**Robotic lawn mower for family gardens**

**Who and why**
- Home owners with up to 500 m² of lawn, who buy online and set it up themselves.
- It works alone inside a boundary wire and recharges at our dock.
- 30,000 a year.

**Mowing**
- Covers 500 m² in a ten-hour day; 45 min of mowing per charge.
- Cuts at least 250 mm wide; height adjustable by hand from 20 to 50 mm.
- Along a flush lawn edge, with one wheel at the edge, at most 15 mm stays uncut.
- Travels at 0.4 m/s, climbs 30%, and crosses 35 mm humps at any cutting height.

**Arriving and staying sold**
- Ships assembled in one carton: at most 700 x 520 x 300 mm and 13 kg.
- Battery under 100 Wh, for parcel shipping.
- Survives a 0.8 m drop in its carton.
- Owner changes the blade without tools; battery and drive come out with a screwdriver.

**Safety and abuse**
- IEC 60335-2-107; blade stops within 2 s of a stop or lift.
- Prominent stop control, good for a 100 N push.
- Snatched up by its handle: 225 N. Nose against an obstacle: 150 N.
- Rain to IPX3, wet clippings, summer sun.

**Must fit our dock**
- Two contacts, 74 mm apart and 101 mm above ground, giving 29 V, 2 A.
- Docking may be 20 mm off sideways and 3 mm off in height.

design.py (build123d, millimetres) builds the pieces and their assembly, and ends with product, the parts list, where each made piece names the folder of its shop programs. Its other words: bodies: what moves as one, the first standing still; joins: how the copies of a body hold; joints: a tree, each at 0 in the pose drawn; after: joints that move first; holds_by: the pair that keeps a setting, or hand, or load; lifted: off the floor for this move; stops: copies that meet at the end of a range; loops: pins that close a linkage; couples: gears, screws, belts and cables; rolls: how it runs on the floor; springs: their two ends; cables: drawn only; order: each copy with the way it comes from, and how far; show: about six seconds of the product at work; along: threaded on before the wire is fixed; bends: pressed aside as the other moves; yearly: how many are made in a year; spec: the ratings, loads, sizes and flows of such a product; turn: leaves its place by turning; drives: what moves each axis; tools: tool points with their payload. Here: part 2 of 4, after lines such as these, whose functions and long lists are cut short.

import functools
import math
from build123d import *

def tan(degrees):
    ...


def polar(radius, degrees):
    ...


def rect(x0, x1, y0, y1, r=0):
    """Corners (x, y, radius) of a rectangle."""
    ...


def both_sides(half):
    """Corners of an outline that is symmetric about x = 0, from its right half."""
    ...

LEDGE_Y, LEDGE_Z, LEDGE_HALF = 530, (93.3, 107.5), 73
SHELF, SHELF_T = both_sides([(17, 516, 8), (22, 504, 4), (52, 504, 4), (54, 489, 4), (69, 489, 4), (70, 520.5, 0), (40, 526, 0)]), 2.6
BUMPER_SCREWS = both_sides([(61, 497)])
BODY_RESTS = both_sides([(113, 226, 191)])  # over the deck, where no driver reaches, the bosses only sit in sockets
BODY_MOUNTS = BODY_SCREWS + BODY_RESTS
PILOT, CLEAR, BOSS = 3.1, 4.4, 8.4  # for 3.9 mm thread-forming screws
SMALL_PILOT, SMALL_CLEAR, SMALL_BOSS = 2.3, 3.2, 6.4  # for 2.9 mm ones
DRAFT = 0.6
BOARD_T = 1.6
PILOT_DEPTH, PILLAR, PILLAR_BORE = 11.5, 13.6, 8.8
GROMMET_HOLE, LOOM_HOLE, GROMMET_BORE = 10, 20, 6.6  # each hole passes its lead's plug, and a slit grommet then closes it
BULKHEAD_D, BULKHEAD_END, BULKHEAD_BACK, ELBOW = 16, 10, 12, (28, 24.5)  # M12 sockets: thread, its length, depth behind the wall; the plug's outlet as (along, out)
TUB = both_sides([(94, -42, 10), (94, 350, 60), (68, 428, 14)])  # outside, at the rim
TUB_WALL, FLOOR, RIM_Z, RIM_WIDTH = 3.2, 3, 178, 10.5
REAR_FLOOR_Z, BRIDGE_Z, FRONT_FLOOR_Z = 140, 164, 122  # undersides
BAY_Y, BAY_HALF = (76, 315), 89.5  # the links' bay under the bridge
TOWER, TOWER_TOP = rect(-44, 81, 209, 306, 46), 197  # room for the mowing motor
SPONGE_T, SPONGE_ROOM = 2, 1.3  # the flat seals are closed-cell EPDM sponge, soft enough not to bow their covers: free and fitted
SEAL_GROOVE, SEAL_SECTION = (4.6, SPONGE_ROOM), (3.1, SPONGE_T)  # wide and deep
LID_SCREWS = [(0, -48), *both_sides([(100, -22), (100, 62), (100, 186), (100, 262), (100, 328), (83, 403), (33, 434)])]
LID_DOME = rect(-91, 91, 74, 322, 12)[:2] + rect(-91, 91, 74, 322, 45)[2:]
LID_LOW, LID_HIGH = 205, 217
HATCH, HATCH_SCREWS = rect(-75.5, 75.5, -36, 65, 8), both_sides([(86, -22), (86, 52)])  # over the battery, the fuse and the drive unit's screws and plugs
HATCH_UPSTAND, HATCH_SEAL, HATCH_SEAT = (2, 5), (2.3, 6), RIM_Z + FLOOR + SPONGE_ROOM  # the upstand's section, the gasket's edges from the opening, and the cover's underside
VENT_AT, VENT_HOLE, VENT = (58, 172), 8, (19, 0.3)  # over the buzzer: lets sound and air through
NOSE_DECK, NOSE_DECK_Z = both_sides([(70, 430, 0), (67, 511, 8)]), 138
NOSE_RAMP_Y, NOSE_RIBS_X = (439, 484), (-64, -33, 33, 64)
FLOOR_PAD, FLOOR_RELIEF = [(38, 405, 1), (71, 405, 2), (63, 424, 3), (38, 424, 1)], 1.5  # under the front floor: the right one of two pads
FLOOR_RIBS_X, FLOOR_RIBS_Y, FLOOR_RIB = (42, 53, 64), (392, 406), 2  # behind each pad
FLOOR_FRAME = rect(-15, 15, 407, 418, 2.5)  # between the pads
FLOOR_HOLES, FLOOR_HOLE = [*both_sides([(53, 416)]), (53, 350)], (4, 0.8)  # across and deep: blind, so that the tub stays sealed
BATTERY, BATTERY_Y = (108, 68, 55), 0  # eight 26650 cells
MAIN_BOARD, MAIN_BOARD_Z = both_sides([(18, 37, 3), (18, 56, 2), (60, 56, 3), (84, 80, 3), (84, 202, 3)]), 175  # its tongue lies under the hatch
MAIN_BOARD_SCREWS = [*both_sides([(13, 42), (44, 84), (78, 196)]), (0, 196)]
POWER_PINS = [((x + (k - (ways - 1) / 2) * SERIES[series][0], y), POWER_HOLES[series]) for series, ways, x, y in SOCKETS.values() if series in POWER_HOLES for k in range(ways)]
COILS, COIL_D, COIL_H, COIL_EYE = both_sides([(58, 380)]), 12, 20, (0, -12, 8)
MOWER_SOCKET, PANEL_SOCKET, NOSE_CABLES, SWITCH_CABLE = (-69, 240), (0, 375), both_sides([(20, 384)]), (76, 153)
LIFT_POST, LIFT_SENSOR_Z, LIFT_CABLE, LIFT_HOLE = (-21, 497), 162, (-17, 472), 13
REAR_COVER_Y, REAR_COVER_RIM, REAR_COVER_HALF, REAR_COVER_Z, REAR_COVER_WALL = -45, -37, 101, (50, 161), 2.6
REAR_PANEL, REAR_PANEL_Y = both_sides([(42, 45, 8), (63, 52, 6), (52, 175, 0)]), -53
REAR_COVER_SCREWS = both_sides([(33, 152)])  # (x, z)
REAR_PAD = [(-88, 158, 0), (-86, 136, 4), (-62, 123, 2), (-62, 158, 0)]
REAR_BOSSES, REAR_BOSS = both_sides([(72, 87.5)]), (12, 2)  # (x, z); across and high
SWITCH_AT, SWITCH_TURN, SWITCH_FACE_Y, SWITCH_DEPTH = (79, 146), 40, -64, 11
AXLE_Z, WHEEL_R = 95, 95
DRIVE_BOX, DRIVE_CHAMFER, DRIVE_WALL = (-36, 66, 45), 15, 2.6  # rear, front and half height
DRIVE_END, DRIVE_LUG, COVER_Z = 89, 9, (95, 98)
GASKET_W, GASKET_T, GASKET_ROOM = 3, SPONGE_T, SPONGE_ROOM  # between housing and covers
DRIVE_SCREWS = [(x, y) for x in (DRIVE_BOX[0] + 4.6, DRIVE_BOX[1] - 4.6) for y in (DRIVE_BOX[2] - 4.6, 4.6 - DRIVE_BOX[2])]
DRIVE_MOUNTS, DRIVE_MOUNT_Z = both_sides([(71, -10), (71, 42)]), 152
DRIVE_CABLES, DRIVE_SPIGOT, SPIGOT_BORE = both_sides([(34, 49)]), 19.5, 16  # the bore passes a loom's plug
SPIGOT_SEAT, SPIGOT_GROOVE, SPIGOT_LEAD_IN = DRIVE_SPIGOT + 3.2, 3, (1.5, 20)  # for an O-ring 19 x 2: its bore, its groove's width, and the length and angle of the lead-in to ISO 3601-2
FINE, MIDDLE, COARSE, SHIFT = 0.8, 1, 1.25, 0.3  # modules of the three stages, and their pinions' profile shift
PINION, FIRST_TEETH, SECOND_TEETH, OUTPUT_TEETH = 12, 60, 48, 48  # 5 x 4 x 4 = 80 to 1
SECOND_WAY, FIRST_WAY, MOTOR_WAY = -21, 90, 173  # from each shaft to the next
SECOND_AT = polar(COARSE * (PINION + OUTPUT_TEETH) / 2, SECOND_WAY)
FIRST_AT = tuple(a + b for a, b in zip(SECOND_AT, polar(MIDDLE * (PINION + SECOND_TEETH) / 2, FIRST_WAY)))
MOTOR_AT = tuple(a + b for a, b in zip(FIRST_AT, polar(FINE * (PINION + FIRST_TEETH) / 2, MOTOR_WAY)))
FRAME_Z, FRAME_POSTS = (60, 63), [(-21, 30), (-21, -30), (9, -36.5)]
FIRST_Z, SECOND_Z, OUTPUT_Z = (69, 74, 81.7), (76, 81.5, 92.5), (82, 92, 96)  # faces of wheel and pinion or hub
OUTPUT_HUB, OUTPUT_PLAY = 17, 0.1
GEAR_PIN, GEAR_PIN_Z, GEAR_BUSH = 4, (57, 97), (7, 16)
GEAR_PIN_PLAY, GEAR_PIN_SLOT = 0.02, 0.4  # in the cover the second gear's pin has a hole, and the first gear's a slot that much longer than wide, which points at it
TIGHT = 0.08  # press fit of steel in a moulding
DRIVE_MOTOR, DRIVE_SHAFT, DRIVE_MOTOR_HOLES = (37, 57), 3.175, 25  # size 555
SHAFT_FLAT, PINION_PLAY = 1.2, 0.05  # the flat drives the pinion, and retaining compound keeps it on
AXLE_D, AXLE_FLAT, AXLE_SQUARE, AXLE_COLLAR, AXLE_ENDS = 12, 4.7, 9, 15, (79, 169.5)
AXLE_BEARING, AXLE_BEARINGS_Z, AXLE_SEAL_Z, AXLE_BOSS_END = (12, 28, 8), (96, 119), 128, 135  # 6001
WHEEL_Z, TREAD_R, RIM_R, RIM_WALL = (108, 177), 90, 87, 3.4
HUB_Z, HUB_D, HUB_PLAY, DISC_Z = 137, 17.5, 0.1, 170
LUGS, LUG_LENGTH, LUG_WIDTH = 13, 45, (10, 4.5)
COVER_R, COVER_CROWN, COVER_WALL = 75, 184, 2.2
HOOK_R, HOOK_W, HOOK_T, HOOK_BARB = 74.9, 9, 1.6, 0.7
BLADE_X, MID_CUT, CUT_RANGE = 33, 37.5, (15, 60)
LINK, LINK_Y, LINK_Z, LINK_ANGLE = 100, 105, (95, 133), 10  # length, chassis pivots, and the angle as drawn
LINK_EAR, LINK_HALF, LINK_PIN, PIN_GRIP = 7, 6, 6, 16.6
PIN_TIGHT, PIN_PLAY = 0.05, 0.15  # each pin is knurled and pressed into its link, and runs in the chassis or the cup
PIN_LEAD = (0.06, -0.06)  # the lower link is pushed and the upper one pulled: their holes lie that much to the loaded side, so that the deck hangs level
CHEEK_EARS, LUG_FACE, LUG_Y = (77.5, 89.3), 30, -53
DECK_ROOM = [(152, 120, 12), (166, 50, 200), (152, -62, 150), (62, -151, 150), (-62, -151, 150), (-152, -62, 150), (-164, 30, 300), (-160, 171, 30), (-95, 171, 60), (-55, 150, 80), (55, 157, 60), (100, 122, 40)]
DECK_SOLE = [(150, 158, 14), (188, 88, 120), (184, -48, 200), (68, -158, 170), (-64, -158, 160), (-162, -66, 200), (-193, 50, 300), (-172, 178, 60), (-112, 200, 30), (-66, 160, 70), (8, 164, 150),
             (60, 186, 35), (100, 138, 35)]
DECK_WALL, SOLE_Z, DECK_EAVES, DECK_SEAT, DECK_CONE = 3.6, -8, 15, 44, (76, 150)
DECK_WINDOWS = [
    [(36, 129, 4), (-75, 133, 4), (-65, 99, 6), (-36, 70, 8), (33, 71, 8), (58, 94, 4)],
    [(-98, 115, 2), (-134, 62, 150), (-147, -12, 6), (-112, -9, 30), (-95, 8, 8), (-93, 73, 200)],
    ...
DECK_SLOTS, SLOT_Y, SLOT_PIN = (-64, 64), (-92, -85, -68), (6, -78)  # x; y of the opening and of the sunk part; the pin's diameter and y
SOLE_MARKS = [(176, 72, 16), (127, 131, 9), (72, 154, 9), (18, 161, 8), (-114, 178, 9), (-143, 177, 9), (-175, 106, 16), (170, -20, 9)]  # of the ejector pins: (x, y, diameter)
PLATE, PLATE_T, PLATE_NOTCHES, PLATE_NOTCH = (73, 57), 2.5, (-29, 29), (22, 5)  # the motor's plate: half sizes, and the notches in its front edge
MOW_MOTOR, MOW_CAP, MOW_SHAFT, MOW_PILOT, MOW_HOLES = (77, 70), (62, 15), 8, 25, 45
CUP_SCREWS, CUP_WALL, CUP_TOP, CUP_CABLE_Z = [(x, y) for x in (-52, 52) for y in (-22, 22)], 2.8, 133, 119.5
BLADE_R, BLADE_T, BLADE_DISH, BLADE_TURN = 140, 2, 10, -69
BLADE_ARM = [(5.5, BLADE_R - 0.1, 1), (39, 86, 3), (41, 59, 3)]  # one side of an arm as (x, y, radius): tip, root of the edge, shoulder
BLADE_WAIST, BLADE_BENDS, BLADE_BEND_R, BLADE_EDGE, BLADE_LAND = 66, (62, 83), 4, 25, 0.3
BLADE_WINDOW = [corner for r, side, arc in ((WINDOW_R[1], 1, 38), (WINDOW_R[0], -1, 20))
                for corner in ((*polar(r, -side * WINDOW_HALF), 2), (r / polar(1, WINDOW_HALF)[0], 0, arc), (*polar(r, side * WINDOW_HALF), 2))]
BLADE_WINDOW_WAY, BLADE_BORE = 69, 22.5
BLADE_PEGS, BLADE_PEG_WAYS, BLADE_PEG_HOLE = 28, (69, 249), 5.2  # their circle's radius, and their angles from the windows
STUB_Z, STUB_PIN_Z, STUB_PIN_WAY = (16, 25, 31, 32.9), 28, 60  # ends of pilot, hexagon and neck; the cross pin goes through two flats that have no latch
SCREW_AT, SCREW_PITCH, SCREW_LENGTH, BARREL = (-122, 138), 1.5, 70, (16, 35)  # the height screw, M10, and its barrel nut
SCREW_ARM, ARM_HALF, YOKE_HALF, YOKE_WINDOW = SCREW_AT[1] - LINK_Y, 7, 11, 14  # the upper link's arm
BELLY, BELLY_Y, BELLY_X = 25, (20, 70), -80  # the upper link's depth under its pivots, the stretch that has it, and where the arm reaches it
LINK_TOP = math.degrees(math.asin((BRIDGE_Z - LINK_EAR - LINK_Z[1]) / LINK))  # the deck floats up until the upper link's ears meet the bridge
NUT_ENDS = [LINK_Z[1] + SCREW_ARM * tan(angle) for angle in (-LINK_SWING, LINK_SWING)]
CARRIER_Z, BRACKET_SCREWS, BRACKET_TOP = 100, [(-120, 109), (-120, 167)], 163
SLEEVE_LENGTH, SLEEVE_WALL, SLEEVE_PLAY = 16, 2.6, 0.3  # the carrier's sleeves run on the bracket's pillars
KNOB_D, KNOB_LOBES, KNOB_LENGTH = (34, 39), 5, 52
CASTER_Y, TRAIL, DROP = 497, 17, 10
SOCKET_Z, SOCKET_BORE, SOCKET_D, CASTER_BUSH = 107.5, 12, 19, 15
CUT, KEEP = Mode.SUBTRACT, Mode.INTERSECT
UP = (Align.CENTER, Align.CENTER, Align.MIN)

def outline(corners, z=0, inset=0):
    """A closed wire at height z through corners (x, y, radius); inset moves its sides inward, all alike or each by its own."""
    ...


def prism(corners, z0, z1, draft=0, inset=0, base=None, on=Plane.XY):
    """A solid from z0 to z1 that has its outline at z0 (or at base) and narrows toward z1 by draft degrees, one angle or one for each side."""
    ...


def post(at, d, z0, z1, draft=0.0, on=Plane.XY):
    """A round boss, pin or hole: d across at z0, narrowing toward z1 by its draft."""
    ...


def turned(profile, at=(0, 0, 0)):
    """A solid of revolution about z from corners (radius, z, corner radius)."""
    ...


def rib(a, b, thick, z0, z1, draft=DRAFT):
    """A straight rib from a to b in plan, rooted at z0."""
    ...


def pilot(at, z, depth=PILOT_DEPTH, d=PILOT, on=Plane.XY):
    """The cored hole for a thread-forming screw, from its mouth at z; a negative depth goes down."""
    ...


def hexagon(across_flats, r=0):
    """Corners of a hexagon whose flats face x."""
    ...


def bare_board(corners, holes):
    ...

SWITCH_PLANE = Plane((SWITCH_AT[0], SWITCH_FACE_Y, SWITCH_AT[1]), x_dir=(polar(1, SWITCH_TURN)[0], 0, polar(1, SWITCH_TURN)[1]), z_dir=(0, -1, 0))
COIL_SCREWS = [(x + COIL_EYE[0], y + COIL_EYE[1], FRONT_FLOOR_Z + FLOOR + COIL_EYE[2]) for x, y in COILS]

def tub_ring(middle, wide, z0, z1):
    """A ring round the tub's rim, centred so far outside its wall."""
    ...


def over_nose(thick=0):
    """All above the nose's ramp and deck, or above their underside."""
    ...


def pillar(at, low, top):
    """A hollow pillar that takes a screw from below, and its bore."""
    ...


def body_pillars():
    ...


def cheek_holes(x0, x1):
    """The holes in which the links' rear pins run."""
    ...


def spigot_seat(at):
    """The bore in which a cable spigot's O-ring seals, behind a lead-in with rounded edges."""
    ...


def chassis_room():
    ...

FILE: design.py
def make_chassis():
    """The sealed tub: battery well, bridge over the deck's links, motor tower, front well, and the nose that carries the caster."""
    under_rim, (bay0, bay1), floor = RIM_Z - FLOOR, BAY_Y, REAR_FLOOR_Z + FLOOR
    rear, middle, front = TUB[0][1], (0, CASTER_Y), TUB[2][1]
    with BuildPart() as nose:
        add(prism(NOSE_DECK, FRONT_FLOOR_Z, RIM_Z))
        add(over_nose(FLOOR), mode=KEEP)
        add([rib((x, front - 12), (x, 506), 3.4, RIM_Z, FRONT_FLOOR_Z) for x in NOSE_RIBS_X])
        add([rib((-64, CASTER_Y), (64, CASTER_Y), 3, NOSE_DECK_Z, FRONT_FLOOR_Z), rib((0, front - 2), (0, 510.5), 3.4, RIM_Z, FRONT_FLOOR_Z)])
        add(over_nose(), mode=CUT)
        add([post(middle, SOCKET_D, NOSE_DECK_Z, SOCKET_Z, DRAFT), post(LIFT_POST, SMALL_BOSS, LIFT_SENSOR_Z, NOSE_DECK_Z, -1)])
        add([post(at, BOSS, LEDGE_Z[0] + SHELF_T, NOSE_DECK_Z, -DRAFT) for at in BUMPER_SCREWS])
    pillars = body_pillars()
    with BuildPart() as chassis:
        add(prism(TUB, RIM_Z, 80, DRAFT))
        ear = LINK_Z[0] - 11
        lower_edge = [(-60, 70), (450, 70), (450, FRONT_FLOOR_Z), (LINK_Y + 21, FRONT_FLOOR_Z), (LINK_Y + 14, ear, 12), (LINK_Y - 14, ear, 12), (bay0 + 2, REAR_FLOOR_Z), (-60, REAR_FLOOR_Z)]
        add([prism(lower_edge, -100, 100, on=Plane.YZ), prism(rect(-BAY_HALF, BAY_HALF, bay0, bay1), BRIDGE_Z, 70, -DRAFT)], mode=CUT)
        notch = LINK_Z[1] + polar(SCREW_ARM + ARM_HALF, LINK_TOP)[1] + LINK_HALF + 1.5  # clears the upper link's arm when the deck is right up
        add(prism([(LINK_Y + 21, FRONT_FLOOR_Z), (LINK_Y + 46, FRONT_FLOOR_Z), (LINK_Y + 45, notch, 3), (LINK_Y + 22, notch, 3)], -100, -85, on=Plane.YZ), mode=CUT)
        add([prism(TUB, under_rim, RIM_Z, 0, -RIM_WIDTH)] + [prism(rect(x - 8, -96, y - 8, y + 8, 3), under_rim, RIM_Z) for x, y in BRACKET_SCREWS])
        add([prism(rect(x - 10, x + 7.5, y - 9, y + 9, 4) if x > 0 else rect(x - 7.5, x + 10, y - 9, y + 9, 4), under_rim, RIM_Z) for x, y, _ in BODY_MOUNTS if rear < y < front])
        add([prism(rect(x - 9, x + 9, y - 7.5, rear - 5, 4), under_rim, RIM_Z) for x, y, _ in BODY_MOUNTS if y < rear])
        add([post(at, BOSS, under_rim, RIM_Z - 13.5, DRAFT) for at in LID_SCREWS] + [post(at, BOSS, under_rim, BRACKET_TOP, DRAFT) for at in BRACKET_SCREWS])
        add([rib((x, y), (math.copysign(92, x), y), 2.4, under_rim, RIM_Z - 12) for x, y, *_ in LID_SCREWS + BODY_MOUNTS if abs(x) > 90])
        gusset = prism([(-90, under_rim), (-117, under_rim), (-117, BRACKET_TOP + 0.5), (-112, BRACKET_TOP + 0.5), (-94.5, LINK_Z[1] + 7), (-90, LINK_Z[1] + 7)], -90, -190, on=Plane.XZ)
        add([rib((x, y), (-92, y), 3.4, under_rim, LINK_Z[1]) & gusset for x, y in BRACKET_SCREWS])  # they carry the deck's weight from the height screw into the wall
        add([rib((x, y + 3), (x, rear + 2), 2.4, under_rim, RIM_Z - 12) for x, y, *_ in LID_SCREWS + BODY_MOUNTS if y < rear])
        relief = FRONT_FLOOR_Z, FRONT_FLOOR_Z - FLOOR_RELIEF
        pad = [prism(FLOOR_PAD, *relief, DRAFT)] + [rib(*((x, y) for y in FLOOR_RIBS_Y), FLOOR_RIB, *relief) for x in FLOOR_RIBS_X]
        add(pad + [feature.mirror(Plane.YZ) for feature in pad] + [prism(FLOOR_FRAME, *relief, DRAFT) - prism(FLOOR_FRAME, *relief, -DRAFT, FLOOR_RIB)])
        add([post(at, FLOOR_HOLE[0], relief[1], FRONT_FLOOR_Z + FLOOR_HOLE[1], DRAFT) for at in FLOOR_HOLES], mode=CUT)
        add([nose.part] + [outside for outside, _ in pillars] + [post(at, BOSS + 4.2, at[2], at[2] + 2.5, 2) - post(at, BOSS + 0.4, at[2], at[2] + 2.5, -8) for at in BODY_RESTS])
        add([chassis_room(), tub_ring(0.2, SEAL_GROOVE[0], RIM_Z - SEAL_GROOVE[1], RIM_Z)], mode=CUT)
        add(prism(TOWER, BRIDGE_Z + FLOOR, TOWER_TOP + FLOOR, 1, -2.9))
        add([post(at, SMALL_BOSS, MAIN_BOARD_Z, BRIDGE_Z + FLOOR if at[1] > bay0 else floor, -DRAFT) for at in MAIN_BOARD_SCREWS])
        add([post(at, 14, floor, DRIVE_MOUNT_Z + FLOOR, 1) for at in DRIVE_MOUNTS] + [post(at, DRIVE_SPIGOT + 8, floor, floor + 3, 1) for at in DRIVE_CABLES])
        add([post(at, COIL_D + 4.6, FRONT_FLOOR_Z + FLOOR, FRONT_FLOOR_Z + FLOOR + 6, 1) for at in COILS] + [post(at, SMALL_BOSS, at[2], FRONT_FLOOR_Z + FLOOR, -1) for at in COIL_SCREWS])
        wide, deep = BATTERY[0] / 2 + 1.6, BATTERY[1] / 2 + 1.6  # the battery's pocket
        add([rib((x, BATTERY_Y - 26), (x, BATTERY_Y + 26), 2.6, floor, floor + 20) for x in (-wide, wide)] + [rib((-16, BATTERY_Y + y), (16, BATTERY_Y + y), 2.6, floor, floor + 20) for y in (deep,)])
        add([prism(rect(x - 2.5, x + 2.5, rear + 2, BATTERY_Y - deep + 1.3), floor, z + 4, 1) for x, z in REAR_COVER_SCREWS])
        add([post(at, BOSS, -rear - 2, -REAR_PANEL_Y - REAR_COVER_WALL, DRAFT, on=Plane.XZ) for at in REAR_COVER_SCREWS])
        add([prism(TOWER, BRIDGE_Z, TOWER_TOP, 1)] + [bore for _, bore in pillars], mode=CUT)
        add([post(at, BOSS + 0.7, REAR_FLOOR_Z, DRIVE_MOUNT_Z, DRAFT) for at in DRIVE_MOUNTS] + [spigot_seat(at) for at in DRIVE_CABLES], mode=CUT)
        add([post(at, CLEAR, DRIVE_MOUNT_Z, DRIVE_MOUNT_Z + FLOOR) for at in DRIVE_MOUNTS] + [post(at, DRIVE_SPIGOT + 0.4, floor, floor + 3) for at in DRIVE_CABLES], mode=CUT)
        add([pilot(at, RIM_Z, -PILOT_DEPTH) for at in LID_SCREWS] + [pilot(at, BRACKET_TOP) for at in BRACKET_SCREWS] + [pilot(at, LEDGE_Z[0] + SHELF_T) for at in BUMPER_SCREWS], mode=CUT)
        add([pilot(at, MAIN_BOARD_Z, -8.7 if at[1] > bay0 else -22, SMALL_PILOT) for at in MAIN_BOARD_SCREWS] + [pilot(LIFT_POST, LIFT_SENSOR_Z, -22, SMALL_PILOT)], mode=CUT)
        add([pilot(at, -REAR_PANEL_Y - REAR_COVER_WALL, -PILOT_DEPTH, on=Plane.XZ) for at in REAR_COVER_SCREWS] + [post(at, 4.4, NOSE_DECK_Z, 110, DRAFT) for at in BUMPER_SCREWS], mode=CUT)
        add([post(at, COIL_D + 0.3, FRONT_FLOOR_Z + FLOOR, FRONT_FLOOR_Z + FLOOR + 6, -1) for at in COILS] + [pilot(at, at[2], -COIL_EYE[2], SMALL_PILOT) for at in COIL_SCREWS], mode=CUT)
        add([post(at, LOOM_HOLE, FRONT_FLOOR_Z, FRONT_FLOOR_Z + FLOOR) for at in NOSE_CABLES] + [post(MOWER_SOCKET, BULKHEAD_D + 0.2, BRIDGE_Z, BRIDGE_Z + FLOOR)], mode=CUT)
        add([post(SWITCH_CABLE, GROMMET_HOLE, -rear - 5, -rear + 1, on=Plane.XZ), post(LIFT_CABLE, LIFT_HOLE, 130, 175, -DRAFT)], mode=CUT)
        add([post(middle, SOCKET_BORE - TIGHT, SOCKET_Z, NOSE_DECK_Z)] + cheek_holes(-100, 100), mode=CUT)
    return chassis.part


def make_lid():
    def dome(wall):
        with BuildPart() as form:
            add(prism(LID_DOME, RIM_Z, 230, 2, wall))
            add(prism([(-60, 160), (340, 160), (340, LID_LOW), (295, LID_LOW, 40), (225, LID_HIGH, 40), (146, LID_HIGH, 30), (112, LID_LOW, 30), (-60, LID_LOW)], -100, 100, 0, wall, on=Plane.YZ), mode=KEEP)
            add(prism(both_sides([(100, 160), (100, 196), (74, 222)]), 70, -350, 0, wall, on=Plane.XZ), mode=KEEP)
        return form.part

    with BuildPart() as lid:
        add(prism(TUB, RIM_Z, RIM_Z + FLOOR, 0, -RIM_WIDTH))
        add([rib((x, 300), (x, 420), 2, RIM_Z + FLOOR, RIM_Z + FLOOR + 6) for x in (-48, -16, 16, 48)])
        add([dome(0), prism(HATCH, RIM_Z + FLOOR, RIM_Z + FLOOR + HATCH_UPSTAND[1], DRAFT, -HATCH_UPSTAND[0])])
        add([post(at, BOSS, HATCH_SEAT, RIM_Z) for at in HATCH_SCREWS] + [post(at, BOSS, RIM_Z, HATCH_SEAT - 13, DRAFT) for at in HATCH_SCREWS])
        add([dome(FLOOR), prism(HATCH, RIM_Z, LID_LOW, -DRAFT)] + [pilot(at, HATCH_SEAT, -10.7) for at in HATCH_SCREWS], mode=CUT)
        add([post(at, CLEAR, RIM_Z, RIM_Z + FLOOR) for at in LID_SCREWS] + [post(PANEL_SOCKET, BULKHEAD_D + 0.2, RIM_Z, RIM_Z + FLOOR), post(VENT_AT, VENT_HOLE, LID_HIGH - 4, LID_HIGH)], mode=CUT)
    return lid.part


def make_battery_cover():
    """Shuts the hatch and holds the battery down; its ears meet the lid's bosses, which limits the gasket's squeeze."""
    def dome(wall):
        with BuildPart() as form:
            add(prism(HATCH, HATCH_SEAT, 230, 2, wall - HATCH_SEAL[0] - FLOOR))
            add(prism([(-60, 160), (90, 160), (90, LID_HIGH), (42, LID_HIGH, 10), (27, LID_LOW, 10), (-60, LID_LOW)], -100, 100, 0, wall, on=Plane.YZ), mode=KEEP)
            add(prism(both_sides([(90, 160), (90, 185), (53, 222)]), 70, -90, 0, wall, on=Plane.XZ), mode=KEEP)
        return form.part

    top = HATCH_SEAT + FLOOR
    with BuildPart() as cover:
        add([dome(0), prism(HATCH, HATCH_SEAT, top, 0, -HATCH_SEAL[1] - 1)])
        add([prism(rect(x - 6.5, x + 6.5, y - 6, y + 6, 4), HATCH_SEAT, top) for x, y in HATCH_SCREWS])
        add([dome(FLOOR)] + [post(at, CLEAR, HATCH_SEAT, top) for at in HATCH_SCREWS], mode=CUT)
    return cover.part


def make_battery_gasket():
    """Lies round the hatch's upstand; the cover squeezes it."""
    low = RIM_Z + FLOOR
    with BuildPart() as gasket:
        add(prism(HATCH, low, low + SPONGE_T, 0, -HATCH_SEAL[1]))
        add(prism(HATCH, low, low + SPONGE_T, 0, -HATCH_SEAL[0]), mode=CUT)
    return gasket.part


def make_lid_seal():
    low = RIM_Z - SEAL_GROOVE[1]
    with BuildPart() as seal:
        add(tub_ring(0.2, SEAL_SECTION[0], low, low + SEAL_SECTION[1]))
    return seal.part


def make_battery_pad():
    """Foam, 6 thick, which the battery cover squeezes to 4."""
    with BuildPart() as pad:
        with BuildSketch():
            RectangleRounded(90, 50, 5)
        extrude(amount=6)
    return pad.part


def rear_cover_form(inset):
    face, (low, high) = -REAR_COVER_Y, REAR_COVER_Z
    with BuildPart() as form:
        add(prism(rect(-REAR_COVER_HALF, REAR_COVER_HALF, low, high + 14, 4), -REAR_COVER_RIM - inset, face - inset, 1, inset * 0.85, -REAR_COVER_RIM, on=Plane.XZ))
        add(prism(REAR_PANEL, face - inset, -REAR_PANEL_Y - inset, [55, 55, 55, 1, 55, 55], inset * 1.5, face - 0.01, on=Plane.XZ))
        add([post(at, REAR_BOSS[0] - 2 * inset, face - inset, face - inset + REAR_BOSS[1], 15, on=Plane.XZ) for at in REAR_BOSSES])
    return form.part


def rear_cover_room():
    with BuildPart() as room:
        add([rear_cover_form(REAR_COVER_WALL), prism(rect(-11.6, 11.6, -8.1, 8.1, 1.6), -2, SWITCH_FACE_Y - REAR_COVER_Y - 4, -3, on=SWITCH_PLANE)])
        add(prism(both_sides([(41, 48.1), (60, 50), (60, 60)]), -REAR_COVER_Y - REAR_COVER_WALL, -REAR_COVER_RIM - 2, -2, on=Plane.XZ))
        add(prism(both_sides([(41, 48.1), (60, 50), (61, 52), (120, 51), (120, 200)]), 70, 20, -DRAFT, 0, -REAR_COVER_Y - REAR_COVER_WALL, on=Plane.XZ), mode=KEEP)
    return room.part


def make_rear_cover():
    """Closes the rear between the wheels, carries the main switch, and reaches under the drive unit."""
    face = -REAR_COVER_Y
    tongue = prism(both_sides([(42, 45), (63, 47.2), (63, 50), (41, 47.9)]), -REAR_COVER_RIM, -11, [DRAFT, 4, DRAFT, DRAFT, DRAFT, 4, DRAFT, DRAFT], on=Plane.XZ)
    with BuildPart() as cover:
        add([rear_cover_form(0), prism(REAR_PAD, face, face + 1.2, 30, on=Plane.XZ), prism(both_sides([(42, 45), (63, 47.2), (63, 52)]), -REAR_COVER_RIM, face, DRAFT, on=Plane.XZ)])
        add(tongue & prism(both_sides([(66, -60), (64, -22), (41, 11, 4)]), 40, 55))
        add(prism(rect(-14, 14, -10.5, 10.5, 4), 0, SWITCH_FACE_Y + face - 2, -3, on=SWITCH_PLANE))
        add([rear_cover_room(), prism(rect(-120, 120, REAR_COVER_Z[1], 200), 20, 70, -1, on=Plane.XZ), prism(rect(-9.5, 9.5, -6.35, 6.35), -3, 1, 0, TIGHT / 2, on=SWITCH_PLANE)], mode=CUT)
        add([post(at, CLEAR, 45, 60, on=Plane.XZ) for at in REAR_COVER_SCREWS], mode=CUT)
    return cover.part


def make_main_board():
    return bare_board(MAIN_BOARD, [(at, SMALL_CLEAR) for at in MAIN_BOARD_SCREWS] + POWER_PINS)


# ---------------------------------------------------------------- drive unit and wheels
def gear_outline(module, teeth, shift, z=0):
    """Involute teeth of 20 degrees, one of them on +x, thinned for a backlash of a tenth of the module."""
    pitch, angle = module * teeth / 2, math.radians(20)
    base, tip, root = pitch * math.cos(angle), pitch + module * (1 + shift), pitch - module * (1.25 - shift)
    involute = lambda r: math.tan(a := math.acos(min(base / r, 1))) - a
    half = lambda r: math.degrees((math.pi / 2 + 2 * shift * math.tan(angle) - 0.06) / teeth + involute(pitch) - involute(r))
    start = max(base, root)
    flank = (start, start + (tip - start) * 0.4, tip)
    edges = []
    for k in range(teeth):
        at = lambda r, side, tooth=k: (*polar(r, 360 * tooth / teeth + side * half(r)), z)
        edges += [Edge.make_three_point_arc(*(at(r, -1) for r in flank)), Edge.make_line(at(tip, -1), at(tip, 1)), Edge.make_three_point_arc(*(at(r, 1) for r in flank[::-1]))]
        if root < base:
            edges.append(Edge.make_three_point_arc(at(start, 1), (*polar(root, 360 * (k + 0.5) / teeth), z), at(start, -1, k + 1)))
        else:
            edges.append(Edge.make_line(at(start, 1), at(start, -1, k + 1)))
    return Face(Wire(edges))


def meshed(turn, teeth, way, other_teeth):
    """The turn of a gear that lies in the direction way from one that stands at turn."""
    return way + 180 + 180 / other_teeth - (turn - way) * teeth / other_teeth


def flat_bore(play, z0, z1):
    """The axle's section with its flat on +y."""
    return post((0, 0), AXLE_D + play, z0, z1) - prism(rect(-10, 10, AXLE_FLAT + play / 2, 10), z0, z1)


def square_bore(play, z0, z1):
    """The axle's section in the wheel: a square with the round shaft's corners."""
    half = (AXLE_SQUARE + play) / 2
    return post((0, 0), AXLE_D + play, z0, z1) & prism(rect(-half, half, -half, half), z0, z1)


def pinion_bore(play, z0, z1):
    """The motor shaft's section with its flat on +y."""
    return post((0, 0), DRIVE_SHAFT + play, z0, z1) - prism(rect(-3, 3, SHAFT_FLAT + play / 2, 3), z0, z1)


def drive_section(chamfer, r):
    """The drive box from the side; its front and rear lean in from the middle by their draft."""
    rear, front, half = DRIVE_BOX
    lean = half * tan(DRAFT)
    corner = lambda x, y, order: [(x, y, r)] if not chamfer else [(x, y - math.copysign(chamfer, y), r), (x - math.copysign(chamfer, x), y, r)][::order]
    return [(front, 0, 0), *corner(front - lean, half, 1), *corner(rear + lean, half, -1), (rear, 0, 0), *corner(rear + lean, -half, 1), *corner(front - lean, -half, -1)]


DRIVE_SIDE = Plane((0, 0, AXLE_Z), x_dir=(0, 1, 0), z_dir=(1, 0, 0))


def drive_room(side):
    """One half of the housing's room, and the holes in its four lugs: one for the screw and two that core the lug out."""
    end, cored = side * DRIVE_END, [(x - math.copysign(a, x), y - math.copysign(b, y)) for x, y in DRIVE_SCREWS for a, b in ((6, -0.6), (-0.6, 6))]
    return [prism(drive_section(DRIVE_CHAMFER, 6), end, 0, DRAFT, DRIVE_WALL, on=DRIVE_SIDE), *(pilot(at, end, -side * PILOT_DEPTH, on=DRIVE_SIDE) for at in DRIVE_SCREWS),
            *(pilot(at, end, side * (2 - DRIVE_LUG), on=DRIVE_SIDE) for at in cored)]


def make_drive_housing():
    top = AXLE_Z + DRIVE_BOX[2]
    with BuildPart() as housing:
        add(prism(drive_section(DRIVE_CHAMFER, 6), -DRIVE_END, DRIVE_END, on=DRIVE_SIDE))
        for side in (1, -1):
            add(prism(drive_section(0, 4.2), side * DRIVE_END, side * (DRIVE_END - DRIVE_LUG - 2), on=DRIVE_SIDE) & prism(
                [(side * 100, 40), (side * 100, 150), (side * (DRIVE_END - DRIVE_LUG), 150), (side * (DRIVE_END - DRIVE_LUG - 1), AXLE_Z), (side * (DRIVE_END - DRIVE_LUG), 40)], -80, 50, on=Plane.XZ))
        add([post(at, BOSS, top, DRIVE_MOUNT_Z, DRAFT) for at in DRIVE_MOUNTS] + [post(at, DRIVE_SPIGOT, top, top + 7, DRAFT) for at in DRIVE_CABLES])
        add([post(at, SPIGOT_SEAT, top, top - DRIVE_CHAMFER, -DRAFT) for at in DRIVE_CABLES])
        add([post(at, SPIGOT_SEAT - 0.4, top, top + SPIGOT_LEAD_IN[0], DRAFT) for at in DRIVE_CABLES])  # collars push the greased O-rings past the chassis's lead-ins
        add(prism(rect(-44, 44, 56, 65, 2), AXLE_Z - DRIVE_BOX[2] + 3, AXLE_Z - 29, -DRAFT))  # finger grip
        add(prism(rect(-41.5, 41.5, 58.5, 62.6, 1), AXLE_Z - DRIVE_BOX[2] + 3, AXLE_Z - 36, 2), mode=CUT)
        add([*drive_room(1), *drive_room(-1)], mode=CUT)
        add([pilot(at, DRIVE_MOUNT_Z, -PILOT_DEPTH) for at in DRIVE_MOUNTS] + [post(at, SPIGOT_BORE, top + 7, top - DRIVE_CHAMFER, DRAFT) for at in DRIVE_CABLES], mode=CUT)
    return housing.part


def make_gearbox_cover():
    """Shuts one end of the housing, and holds the axle's bearings, its seal and the outer ends of the gear pins."""
    inner, outer = COVER_Z
    (_, seat, wide), (first, second) = AXLE_BEARING, AXLE_BEARINGS_Z
    pin, pin_floor = (GEAR_PIN + GEAR_PIN_PLAY) / 2, GEAR_PIN_Z[1] + 0.4
    slot = pin + GEAR_PIN_SLOT / 2
    with BuildPart() as cover:
        add([prism(drive_section(DRIVE_CHAMFER, 6), DRIVE_END + 3, outer, 2), prism(drive_section(0, 4.2), DRIVE_END, DRIVE_END + 3)])
        add([prism(drive_section(DRIVE_CHAMFER, 6), DRIVE_END, inner, 2, DRIVE_WALL), prism(drive_section(DRIVE_CHAMFER, 6), DRIVE_END, DRIVE_END + GASKET_ROOM, 0, -0.3)], mode=CUT)
        add([post((0, 0), seat + 7.8, outer, AXLE_BOSS_END, DRAFT)] + [post(at, 8, outer, outer + 1.5, 5) for at in (FIRST_AT, SECOND_AT)])
        with PolarLocations(0, 4, 45):
            add(rib((15, 0), (31, 0), 2.4, outer, outer + 21) & prism([(0, outer), (31, outer), (19, outer + 20), (0, outer + 20)], -3, 3, on=Plane.XZ))
        add([post(at, 7.8, FRAME_Z[1], inner, -DRAFT) for at in FRAME_POSTS] + [post(FIRST_AT, 8, FIRST_Z[2] + 0.4, inner, -DRAFT), post(SECOND_AT, 8, SECOND_Z[2] + 0.4, inner, -DRAFT)])
        r = (seat - TIGHT) / 2
        add(turned([(0, inner), (r + 0.8, inner), (r, first + 0.5), (r, first + wide), (r - 1.3, first + wide), (r - 1.5, second), (r, second), (r, AXLE_BOSS_END - 1), (r + 0.6, AXLE_BOSS_END), (0, AXLE_BOSS_END)]), mode=CUT)
        add([pilot(at, FRAME_Z[1], 15) for at in FRAME_POSTS] + [post(at, 4, outer, FRAME_Z[1] + 17.5, DRAFT) for at in FRAME_POSTS] + [post(at, CLEAR, DRIVE_END, DRIVE_END + 3) for at in DRIVE_SCREWS], mode=CUT)
        add(post(SECOND_AT, 2 * pin, pin_floor, SECOND_Z[2], -DRAFT), mode=CUT)
        add(prism(rect(-slot, slot, -pin, pin, pin), pin_floor, FIRST_Z[2], -DRAFT, on=Plane(FIRST_AT, x_dir=polar(1, FIRST_WAY), z_dir=(0, 0, 1))), mode=CUT)
    return cover.part


def make_gearbox_gasket():
    """Lies in the cover's rebate; the four lugs meet and limit its squeeze."""
    section = drive_section(DRIVE_CHAMFER, 6)
    with BuildPart() as gasket:
        add(prism(section, 0, GASKET_T))
        add(prism(section, 0, GASKET_T, 0, GASKET_W), mode=CUT)
    return gasket.part


MOTOR_SCREWS = [(MOTOR_AT[0] + x, MOTOR_AT[1] + y) for x, y in (polar(DRIVE_MOTOR_HOLES / 2, way) for way in (80, 260))]


def make_gear_frame():
    """The plate that carries the motor and the inner ends of the gear pins."""
    low, high = FRAME_Z
    with BuildPart() as frame:
        add(prism(drive_section(DRIVE_CHAMFER, 6), low, high, 0, DRIVE_WALL + 0.65))
        add([post(at, 8, low, GEAR_PIN_Z[0] - 2, 2) for at in (FIRST_AT, SECOND_AT)])
        add([post(FIRST_AT, 8, high, FIRST_Z[0] - 0.2, 1), post(SECOND_AT, 8, high, SECOND_Z[0] - 0.2, 1)])
        add([post(at, GEAR_PIN - TIGHT / 2, GEAR_PIN_Z[0], high) for at in (FIRST_AT, SECOND_AT)] + [post(at, GEAR_PIN + 0.3, high, SECOND_Z[0], -1) for at in (FIRST_AT, SECOND_AT)], mode=CUT)
        add([post(MOTOR_AT, 13.1, low, high)] + [post(at, 3.4, low, high) for at in MOTOR_SCREWS] + [post(at, CLEAR, low, high) for at in FRAME_POSTS], mode=CUT)
    return frame.part

def make_motor_pinion():
    with BuildPart() as pinion:
        extrude(gear_outline(FINE, PINION, SHIFT), 6.5)
        add(pinion_bore(PINION_PLAY, 0, 6.5), mode=CUT)
    return pinion.part


def make_first_gear():
    low, step, high = FIRST_Z
    with BuildPart() as gear:
        extrude(gear_outline(FINE, FIRST_TEETH, -SHIFT, low), step - low)
        add([post((0, 0), 41, low, low + 1.2, 5) - post((0, 0), 10, low, low + 1.2, -5), post((0, 0), 41, step, step - 1.2, 5) - post((0, 0), 15.2, step, step - 1.2, -5)], mode=CUT)
        extrude(gear_outline(MIDDLE, PINION, SHIFT, step), high - step)
        add([post((0, 0), GEAR_PIN + 0.15, (low + high) / 2, z, -DRAFT) for z in (low, high)], mode=CUT)
    return gear.part


def make_second_gear():
    low, step, high = SECOND_Z
    with BuildPart() as gear:
        extrude(gear_outline(MIDDLE, SECOND_TEETH, -SHIFT, low), step - low)
        extrude(gear_outline(COARSE, PINION, SHIFT, step), high - step)
        add(post((0, 0), GEAR_BUSH[0] - 0.03, low, high), mode=CUT)
    return gear.part


def make_output_gear():
    low, step, high = OUTPUT_Z
    with BuildPart() as gear:
        extrude(gear_outline(COARSE, OUTPUT_TEETH, -SHIFT, low), step - low)
        add(post((0, 0), OUTPUT_HUB, step, high))
        add(flat_bore(OUTPUT_PLAY, low, high), mode=CUT)
    return gear.part


AXLE_GROOVE = (OUTPUT_Z[0] - 1.15, OUTPUT_Z[0])  # for an E-clip DIN 6799 9
AXLE_SHOULDER = AXLE_BEARINGS_Z[1] + AXLE_BEARING[2]
AXLE_TAPPED, AXLE_DRILLED = 17, 21


def make_axle():
    (inner, outer), r, collar = AXLE_ENDS, AXLE_D / 2, AXLE_COLLAR / 2
    with BuildPart() as axle:
        add(turned([(0, inner), (r - 0.5, inner), (r, inner + 0.5), (r, AXLE_GROOVE[0]), (4.5, AXLE_GROOVE[0]), (4.5, AXLE_GROOVE[1]), (r, AXLE_GROOVE[1]), (r, AXLE_SHOULDER), (collar, AXLE_SHOULDER),
                    (collar, HUB_Z - 0.8), (collar - 0.5, HUB_Z), (r, HUB_Z), (r, outer - 0.5), (r - 0.5, outer), (0, outer)]))
        add([prism(rect(-10, 10, AXLE_FLAT, 10), inner, OUTPUT_Z[2]), post((0, 0), AXLE_COLLAR, HUB_Z, outer) - square_bore(0, HUB_Z, outer)], mode=CUT)
        add(turned([(0, outer), (0, outer - AXLE_DRILLED - 1.5), (2.5, outer - AXLE_DRILLED), (2.5, outer - AXLE_TAPPED), (3, outer - AXLE_TAPPED), (3, outer)]), mode=CUT)  # M6
    return axle.part


def rim_outside():
    """The rim's drum and shoulder as (radius, z, corner radius), from its inner edge."""
    inner, outer = WHEEL_Z
    return [(RIM_R, inner, 0), (RIM_R - 0.8, outer - 3, 3), (COVER_R + 0.8, outer - 3, 0)]


HOOK_WAYS = (0, 90, 180, 270)


def make_wheel_rim():
    inner, outer = WHEEL_Z
    under = DISC_Z - RIM_WALL
    with BuildPart() as rim:
        add(turned([(0, under), (COVER_R + 3.4, under, 1), (COVER_R + 3.6, outer - 6.2, 1), (RIM_R - RIM_WALL - 0.8, outer - 6.2, 1), (RIM_R - RIM_WALL, inner), *rim_outside(), (COVER_R + 0.4, DISC_Z), (0, DISC_Z)]).rotate(Axis.Z, 22.5))
        add(post((0, 0), HUB_D, HUB_Z, under, -DRAFT))
        with PolarLocations(0, 8, 22.5):
            add(rib((7.5, 0), (RIM_R - 2, 0), 2.6, outer - 5, HUB_Z + 2) - prism(rect(0, COVER_R + 1, -5, 5), under, outer))
        add([square_bore(HUB_PLAY, HUB_Z, DISC_Z), post((0, 0), AXLE_D + 1, HUB_Z, HUB_Z + 2, 45)], mode=CUT)
        with PolarLocations(0, len(HOOK_WAYS)):
            add(prism(rect(HOOK_R - HOOK_T - 2, HOOK_R + 0.1, -HOOK_W / 2 - 0.3, HOOK_W / 2 + 0.3), under, DISC_Z), mode=CUT)
    return rim.part


def make_tyre():
    """Two staggered rows of bars, one from each side, and a flange at the outer edge."""
    inner, outer = WHEEL_Z
    foot, top = LUG_WIDTH[0] / 2, LUG_WIDTH[1] / 2
    bar = [(TREAD_R - 1.5, -foot - 0.8), (WHEEL_R - 0.03, -top, 0.8), (WHEEL_R - 0.03, top, 0.8), (TREAD_R - 1.5, foot + 0.8)]
    span = lambda z0, z1, a, b: prism(bar, z0, z1) & prism([(80, z0), (TREAD_R, z0), (WHEEL_R + 1, z0 + a), (WHEEL_R + 1, z1 - b), (TREAD_R, z1), (80, z1)], -9, 9, on=Plane.XZ)
    with BuildPart() as tyre:
        add(turned([*rim_outside()[::-1], (TREAD_R, inner, 1), (TREAD_R, outer - 6), (WHEEL_R - 2, outer - 5, 1), (WHEEL_R - 2, outer - 2.5, 2), (RIM_R - 3, outer, 15), (COVER_R + 0.8, outer, 0.8)]))
        with PolarLocations(0, LUGS, 180):
            add(span(inner, inner + LUG_LENGTH, 1, 2.5))
        with PolarLocations(0, LUGS, 180 + 180 / LUGS):
            add(span(outer - LUG_LENGTH, outer - 3, 2.5, 3))
    return tyre.part


def cover_dome(sunk, r=COVER_R):
    with BuildPart() as solid:
        with BuildSketch(Plane.XZ):
            with BuildLine():
                crown = Spline((12, COVER_CROWN - sunk), (r, WHEEL_Z[1] - sunk + (COVER_R - r) * 0.2), tangents=((1, 0), (1, -0.22)))
                Polyline(crown @ 1, (r + 0.1, DISC_Z), (0, DISC_Z), (0, COVER_CROWN - sunk), crown @ 0)
            make_face()
        revolve(axis=Axis.Z)
    return solid.part.rotate(Axis.Z, -15)


def make_wheel_cover():
    """A domed cover with three sunk fields, a scoop in each, a round groove about the middle and four snap hooks in its skirt."""
    edge = WHEEL_Z[1]
    field = [(*polar(68, -43), 3), (*polar(73, -21), 68), (*polar(73, 21), 68), (*polar(68, 43), 3), (*polar(44, 30), 8), (36, 0, 60), (*polar(44, -30), 8)]
    scoop = [(*polar(50, -24), 2), (62, 0, 40), (*polar(50, 24), 2), (45, 0, 60)]
    with BuildPart() as fields:
        with PolarLocations(0, 3, 45):
            add(prism(field, edge - 3, COVER_CROWN, -3))
        add(post((0, 0), 46, edge, COVER_CROWN + 1, -3) - post((0, 0), 44, edge, COVER_CROWN + 1, 3))
        add(cover_dome(1.2), mode=CUT)
    barb = DISC_Z - RIM_WALL - 0.1
    hook = [(HOOK_R - HOOK_T, barb - 3), (HOOK_R - 0.6, barb - 3), (HOOK_R + HOOK_BARB + 0.1, barb - 0.5), (HOOK_R + HOOK_BARB + 0.1, barb), (HOOK_R, barb), (HOOK_R - 0.12, edge - 1),
            (HOOK_R - HOOK_T - 0.3, edge - 1)]
    with BuildPart() as cover:
        add(cover_dome(0))
        add([cover_dome(COVER_WALL + 0.4, COVER_R - COVER_WALL), fields.part], mode=CUT)
        with PolarLocations(0, 3, 45):
            add(prism(scoop, edge - 3.5, edge + 5, -10, -2) & cover_dome(1.5))
            add(prism(scoop, edge - 1.3, COVER_CROWN, -10), mode=CUT)
        with PolarLocations(0, len(HOOK_WAYS)):
            add(prism(rect(COVER_R - 5, COVER_R + 2, -HOOK_W / 2 - 1.5, HOOK_W / 2 + 1.5), DISC_Z, edge - 1.8, 3), mode=CUT)
            add(prism(hook, -HOOK_W / 2, HOOK_W / 2, on=Plane.XZ))
    return cover.part


ODOMETER_TABS = [polar(13, way) for way in (90, 270)]


def make_odometer_board():
    with BuildPart() as board:
        Cylinder(17, BOARD_T, align=UP)
        Cylinder(3.5, BOARD_T, align=UP, mode=CUT)
        with Locations(*ODOMETER_TABS):
            Cylinder(1.1, BOARD_T, align=UP, mode=CUT)
    return board.part


# ---------------------------------------------------------------- deck, links and height screw
MOW_FACE = DECK_SEAT - DECK_WALL
PLATE_Z = MOW_FACE - PLATE_T


@functools.cache
def deck_form(wall):
    """The deck's ring, its conical top and the seat of the motor's plate as a solid: its room, or its outside with the wall."""
    (flat, eaves), top, (wide, deep) = DECK_CONE, MOW_FACE + wall, PLATE
    with BuildPart() as form:
        add(prism(DECK_ROOM, SOLE_Z - 4 + wall * 4 / DECK_WALL, 60, 3, -wall, SOLE_Z))
        add(turned([(0, -20), (260, -20), (260, DECK_EAVES + wall), (eaves + wall / 6, DECK_EAVES + wall, 20), (flat + wall / 6, top, 20), (0, top)]), mode=KEEP)
        add(prism(rect(-wide, wide, -deep, deep, 6), top, 20, -2, -0.3 - wall))
    return form.part


def deck_hollows():
    """What is sunk into the deck's underside beside the motor's seat: two slots, each with a round pin left standing."""
    _, start, end = SLOT_Y
    with BuildPart() as hollows:
        add([prism(rect(x - 5, x + 5, start - 1, end), 20, 60, 1, 0, 35) for x in DECK_SLOTS])
        add(deck_form(1.4), mode=KEEP)
        add([post((x, SLOT_PIN[1]), SLOT_PIN[0] - 0.5, 20, 60, -1) for x in DECK_SLOTS], mode=CUT)
    return hollows.part


def make_deck():
    with BuildPart() as windows:
        add([prism(corners, 5, 60) for corners in DECK_WINDOWS] + [prism(rect(x - 5.5, x + 5.5, *SLOT_Y[:2], 1), 5, 60) for x in DECK_SLOTS])
        add(prism(DECK_ROOM, SOLE_Z, 60, 0, 3), mode=KEEP)
    with BuildPart() as deck:
        add(prism(DECK_SOLE, SOLE_Z, SOLE_Z + 10, -3))
        add(prism(DECK_SOLE, SOLE_Z + DECK_WALL, SOLE_Z + 11, -5, 2.8), mode=CUT)
        add(deck_form(DECK_WALL))
        add([deck_form(0), windows.part, deck_hollows()] + [post(at, at[2], SOLE_Z, SOLE_Z + 0.2) for at in SOLE_MARKS], mode=CUT)
        add([prism(rect(x - 4, x + 4, PLATE[1] - PLATE_NOTCH[1] + 0.3, PLATE[1] + 1), MOW_FACE, PLATE_Z, 1) for x in PLATE_NOTCHES])  # pegs in the plate's notches
        add([post((0, 0), MOW_MOTOR[0] + 0.6, MOW_FACE, DECK_SEAT, -DRAFT)] + [post(at, CLEAR, MOW_FACE, DECK_SEAT) for at in CUP_SCREWS], mode=CUT)
    return deck.part


def make_motor_plate():
    """Carries the mowing motor, steel on aluminium, and gives its heat to the blade's draught; the cup's screws draw it up into the deck."""
    (wide, deep), (notch, sunk) = PLATE, PLATE_NOTCH
    notches = [corner for x in PLATE_NOTCHES[::-1] for corner in ((x + notch / 2, deep, 1.5), (x + notch / 2, deep - sunk, 1.5), (x - notch / 2, deep - sunk, 1.5), (x - notch / 2, deep, 1.5))]
    corners = rect(-wide, wide, -deep, deep, 6)
    with BuildPart() as plate:
        with BuildSketch():
            add(Face(outline(corners[:3] + notches + corners[3:])))
            Circle(MOW_PILOT / 2 + 0.05, mode=CUT)
            with Locations(*MOW_SCREWS):
                Circle(5.5 / 2, mode=CUT)
            with Locations(*CUP_SCREWS):
                Circle(CLEAR / 2, mode=CUT)
        extrude(amount=PLATE_T)
    return plate.part


MOW_SCREWS = [polar(MOW_HOLES / 2, way) for way in (45, 135, 225, 315)]
LUGS_Z = [z - MID_CUT for z in LINK_Z]


CUP_BORE = MOW_MOTOR[0] + 3.4


def cup_room():
    return turned([(0, DECK_SEAT), (CUP_BORE / 2, DECK_SEAT), (CUP_BORE / 2 - 1, CUP_TOP - CUP_WALL, 1.2), (0, CUP_TOP - CUP_WALL)])


def lug_holes(x0, x1):
    """The holes in which the links' front pins run."""
    return [post((LUG_Y - shift, z), LINK_PIN + PIN_PLAY, x0, x1, on=Plane.YZ) for z, shift in zip(LUGS_Z, PIN_LEAD)]


def make_motor_cup():
    """Covers the mowing motor, and carries the deck on its two lugs."""
    bore, high = CUP_BORE, LUGS_Z[1]
    lug = [(-20, DECK_SEAT), (-20, high + LINK_EAR - 0.4), (LUG_Y - LINK_EAR, high + LINK_EAR - 0.4, LINK_EAR), (LUG_Y - LINK_EAR - 0.7, DECK_SEAT)]
    with BuildPart() as cup:
        add(turned([(0, DECK_SEAT), (bore / 2 + 6, DECK_SEAT), (bore / 2 + 6, DECK_SEAT + 3), (bore / 2 + CUP_WALL, DECK_SEAT + 3), (bore / 2 + CUP_WALL - 1, CUP_TOP, 4), (0, CUP_TOP)]))
        for side in (1, -1):
            add(prism(lug, side * 35, side * 20, on=Plane.YZ) & prism([(side * (LUG_FACE + 0.2), DECK_SEAT), (side * (LUG_FACE - 0.6), 120), (side * (LUG_FACE - 3.2), 120), (side * (LUG_FACE - 4), DECK_SEAT)], 0, 70, on=Plane.XZ))
        add([post(at, BOSS, DECK_SEAT, DECK_SEAT + 13.5, DRAFT) for at in CUP_SCREWS] + [rib((x * 0.7, y * 0.7), (x, y), 3, DECK_SEAT, DECK_SEAT + 13) for x, y in CUP_SCREWS])
        add(cup_room(), mode=CUT)
        add([pilot(at, DECK_SEAT) for at in CUP_SCREWS] + lug_holes(-40, 40), mode=CUT)
        add(post((0, CUP_CABLE_Z), GROMMET_HOLE, -30, -50, on=Plane.YZ), mode=CUT)
    return cup.part


DECK_EARS = (LUG_FACE + 0.3, LUG_FACE + 12.3)


def yoke_slot(beyond=0):
    """The slot in which the barrel nut slides, open to the left."""
    (d, length), y = BARREL, SCREW_ARM + 0.4
    return prism(rect(y - d / 2 - 1.1, y + d / 2 + 1.1, -d / 2 - 0.12, d / 2 + 0.12, d / 2 - 0.3), SCREW_AT[0] - length / 2 - beyond, SCREW_AT[0] + length / 2 + 0.5, on=Plane.YZ)


def link(arm):
    """A ribbed frame between two pairs of ears, from its pivot in the chassis; the upper one has the arm that the height screw moves, and a deep belly against the twist of the deck's weight."""
    ears = [(0, *CHEEK_EARS), (LINK, BLADE_X + DECK_EARS[0], BLADE_X + DECK_EARS[1]), (LINK, BLADE_X - DECK_EARS[1], BLADE_X - DECK_EARS[0]), (0, -CHEEK_EARS[1], -CHEEK_EARS[0])]
    a, b, c, d = [(x0 + 0.3, x1 - 0.3) for _, x0, x1 in ears]
    near, far, low = 10, LINK - 12, -BELLY if arm else -LINK_HALF
    frame = [(a[0], 0), (a[1], 0), (a[1], near + 6), (b[1], far - 4), (b[1], LINK), (b[0], LINK), (b[0], far, 2), (c[1], far, 2), (c[1], LINK), (c[0], LINK), (c[0], far - 4), (d[0], near + 6), (d[0], 0), (d[1], 0),
             (d[1], near, 2), (a[0], near, 2)]
    panel = [(a[1], near, 4), (b[1] - 1, far, 4), (c[0] + 4, far, 4), (d[0], near + 6, 3.5), (d[0], near, 3.5)]
    with BuildPart() as pockets:
        add(prism(panel, low, LINK_HALF - 3, 2, 2.6))
        add([prism(rect((x0 + x1) / 2 - 1.3, (x0 + x1) / 2 + 1.3, abs(y - LINK_EAR - 0.2), y - 18 if y else 15), low, LINK_HALF - 3, 2, base=-LINK_HALF) for y, x0, x1 in ears])
        add([rib(start, end, 2.2, LINK_HALF, low) for start, end in (((-70, near), (30, far)), ((80, near), (10, far)), ((0, near), (62, far)), ((0 if arm else 10, near), (-30, 66)))], mode=CUT)
    with BuildPart() as part:
        add([prism(frame, 0, z, 1) for z in (LINK_HALF, low)])
        if arm:  # the belly slopes up to the ears
            slopes = zip((0, LINK), (LINK_EAR, LINK - LINK_EAR), BELLY_Y)
            add([prism([(pivot, -LINK_HALF), (ear, -LINK_HALF), (knee, low), (pivot, low)], -100, 100, on=Plane.YZ) for pivot, ear, knee in slopes], mode=CUT)
        add([post((y, 0), 2 * LINK_EAR, x0, x1, on=Plane.YZ) for y, x0, x1 in ears])
        add([pockets.part] + [post((y, 0), LINK_PIN - PIN_TIGHT, x0, x1, on=Plane.YZ) for y, x0, x1 in ears], mode=CUT)
        if arm:  # a deep channel across the frame ends in a yoke, with a slot for the barrel nut and a window for the screw
            x, y, length = SCREW_AT[0], SCREW_ARM + 0.4, BARREL[1]
            root = x + length / 2 + 2.3
            channel = rect(x + length / 2, 54, SCREW_ARM - ARM_HALF, SCREW_ARM + ARM_HALF)
            add([prism(channel, 0, low, 1), prism(channel, 0, LINK_HALF - 3), prism(channel, LINK_HALF - 3, LINK_HALF, 1)])
            add(prism([(x, -YOKE_HALF), (root, -YOKE_HALF), (BELLY_X, low), (x, low)], -y - ARM_HALF, ARM_HALF - y + 1, on=Plane.XZ), mode=CUT)
            add(prism(rect(y - 15.5, y + 15.5, -YOKE_HALF, YOKE_HALF, 9), x - length / 2, root, on=Plane.YZ))
            add(yoke_slot(), mode=CUT)
            add([prism(rect(x - YOKE_WINDOW, x + YOKE_WINDOW, y - 12.5, y + 12.5, 3), 0, z, -1) for z in (12, -12)], mode=CUT)
            with Locations(*((x + length / 2 + 4 + 30.8 * k, SCREW_ARM) for k in range(5))):
                add(prism(rect(0, 27.8, -3.8, 3.8, 1), low, LINK_HALF - 3, 1), mode=CUT)
    return part.part


def make_upper_link():
    return link(True)


def make_lower_link():
    return link(False)


PIN_R, PIN_LENGTH, PIN_HEAD = LINK_PIN / 2, PIN_GRIP + 3, (5, 2)


def make_link_pin():
    """Its head bears on z = 0; the groove takes an E-clip DIN 6799 5."""
    with BuildPart() as pin:
        add(turned([(0, -PIN_LENGTH), (PIN_R - 0.4, -PIN_LENGTH), (PIN_R, 0.6 - PIN_LENGTH), (PIN_R, -PIN_GRIP - 0.75), (2.5, -PIN_GRIP - 0.75), (2.5, -PIN_GRIP), (PIN_R, -PIN_GRIP), (PIN_R, 0),
                    (PIN_HEAD[0], 0), (PIN_HEAD[0], PIN_HEAD[1], 0.6), (0, PIN_HEAD[1])]))
    return pin.part


def make_screw_bracket():
    """Hangs from the chassis on two pillars, which guide the screw's carrier; the ring between their feet lets the knob through."""
    low = CARRIER_Z - FLOOR
    pillars = [pillar(at, CARRIER_Z, BRACKET_TOP) for at in BRACKET_SCREWS]
    with BuildPart() as bracket:
        add([post(SCREW_AT, KNOB_D[1] + 11, low, CARRIER_Z, 1)] + [post(at, PILLAR + 8, low, CARRIER_Z, 1) for at in BRACKET_SCREWS])
        add([outside for outside, _ in pillars])
        add([post(SCREW_AT, KNOB_D[1] + 2, low, CARRIER_Z, -1)] + [bore for _, bore in pillars], mode=CUT)
    return bracket.part


def make_screw_carrier():
    """Carries the height screw and only rests on the bracket: when the deck meets a hump, it slides up the pillars. Two saddles stop the barrel nut at the lowest cut."""
    (x, near), (_, far) = BRACKET_SCREWS
    (screw, y), top, end = SCREW_AT, CARRIER_Z + FLOOR, CARRIER_Z + SLEEVE_LENGTH
    bore = PILLAR + 2 * (BRACKET_TOP - CARRIER_Z) * tan(DRAFT) + SLEEVE_PLAY
    with BuildPart() as saddles:
        add([rib((x, y - 6), (x, y + 6), 2.8, top, NUT_ENDS[0] - BARREL[0] / 2 + 3.5) for x in (screw + YOKE_WINDOW - 1.8, screw - YOKE_WINDOW + 1.8)])
        add(post((y, NUT_ENDS[0]), BARREL[0], screw - BARREL[1], screw + BARREL[1], on=Plane.YZ), mode=CUT)
    with BuildPart() as carrier:
        add(prism([(x + 11, near - 11, 10), (x + 16, y, 60), (x + 11, far + 11, 10), (x - 11, far + 11, 10), (x - 20, y, 60), (x - 11, near - 11, 10)], CARRIER_Z, top))
        add([post(at, bore + 2 * SLEEVE_WALL, top, end, DRAFT) for at in BRACKET_SCREWS])
        add([rib((x, near), (x, far), 3, top, top + 4), post(SCREW_AT, 27, top, top + 4, 1)])
        add([post(SCREW_AT, 22, top, top + 4, -1), post(SCREW_AT, 10.25, CARRIER_Z, top)] + [post(at, bore, CARRIER_Z, end, DRAFT) for at in BRACKET_SCREWS], mode=CUT)
        add(saddles.part)
    return carrier.part


def make_height_knob():
    """A hollow, five-lobed grip that hangs from z = 0, with a socket for the screw's head."""
    valley, lobe = (d / 2 for d in KNOB_D)
    grip = [(*polar(r, 90 + 360 * k / KNOB_LOBES + turn), corner) for k in range(KNOB_LOBES) for r, turn, corner in ((valley, -23, 1), (lobe, -14, 3), (lobe, 14, 3), (valley, 23, 1))]
    with BuildPart() as knob:
        add(prism(grip, -KNOB_LENGTH, 0, 1))
        add(prism(grip, -KNOB_LENGTH, -3, 1, 2.2), mode=CUT)
        add(prism(hexagon(21, 2), -3, -9, 1))
        add([prism(hexagon(16.1), -3, -9, -1), post((0, 0), 10.4, -3, 0)], mode=CUT)
    return knob.part


# ---------------------------------------------------------------- blade
BLADE_WAYS = (0, 120, 240)  # of the arms, from +y
BLADE_RAMP = math.degrees(math.atan2(BLADE_DISH, BLADE_BENDS[1] - BLADE_BENDS[0]))
BLADE_HOLES = [polar(BLADE_PEGS, BLADE_WINDOW_WAY + turn) for turn in BLADE_PEG_WAYS]


def blade_edge():
    """The ground edge of the arm on +y, from its root to past its tip; the steel lies to its left."""
    tip, root = (Vector(*corner[:2]) for corner in BLADE_ARM[:2])
    way = (tip - root).normalized()
    return root + way * 2, tip + way * 4


def blade_side():
    """An arm from the side as (y, z, radius): its underside outward, then its top face back."""
    (first, second), top = BLADE_BENDS, BLADE_DISH + BLADE_T
    shift, inside, outside = BLADE_T * tan(BLADE_RAMP / 2), BLADE_BEND_R, BLADE_BEND_R + BLADE_T
    return [(-1, BLADE_DISH), (first, BLADE_DISH, inside), (second, 0, outside), (170, 0), (170, BLADE_T), (second + shift, BLADE_T, inside), (first + shift, top, outside), (-1, top)]


def make_blade():
    """Three arms, each set down from the middle by two bends and ground on its leading edge."""
    # it is balanced on its bore to 20 g mm by a touch of the grinding wheel, which is not drawn
    start, end = blade_edge()
    along = Plane(start, x_dir=Vector(0, 0, 1).cross(end - start), z_dir=end - start)
    with BuildPart() as arm:
        add(prism([(0, 0), polar(BLADE_WAIST, 30), *BLADE_ARM[::-1], *((-x, y, r) for x, y, r in BLADE_ARM), polar(BLADE_WAIST, 150)], -1, 20))
        add(prism(blade_side(), -70, 70, on=Plane.YZ), mode=KEEP)
        add(prism([(-1, BLADE_LAND - tan(BLADE_EDGE)), (5, BLADE_LAND + 5 * tan(BLADE_EDGE)), (-1, 4)], 0, (end - start).length, on=along), mode=CUT)
    with BuildPart() as blade:
        with PolarLocations(0, len(BLADE_WAYS)):
            add(arm.part)
        with BuildSketch():
            Circle(BLADE_BORE / 2)
            with PolarLocations(0, 2, BLADE_WINDOW_WAY):
                add(Face(outline(BLADE_WINDOW)))
            with Locations(*BLADE_HOLES):
                Circle(BLADE_PEG_HOLE / 2)
        extrude(amount=20, mode=CUT)
    return blade.part


BLADE_TOP = BLADE_DISH + BLADE_T
HUB_CAP_Z = (4.5, 7.8)
STUB_PIN = Plane((0, 0, STUB_PIN_Z), z_dir=(*polar(1, STUB_PIN_WAY), 0))
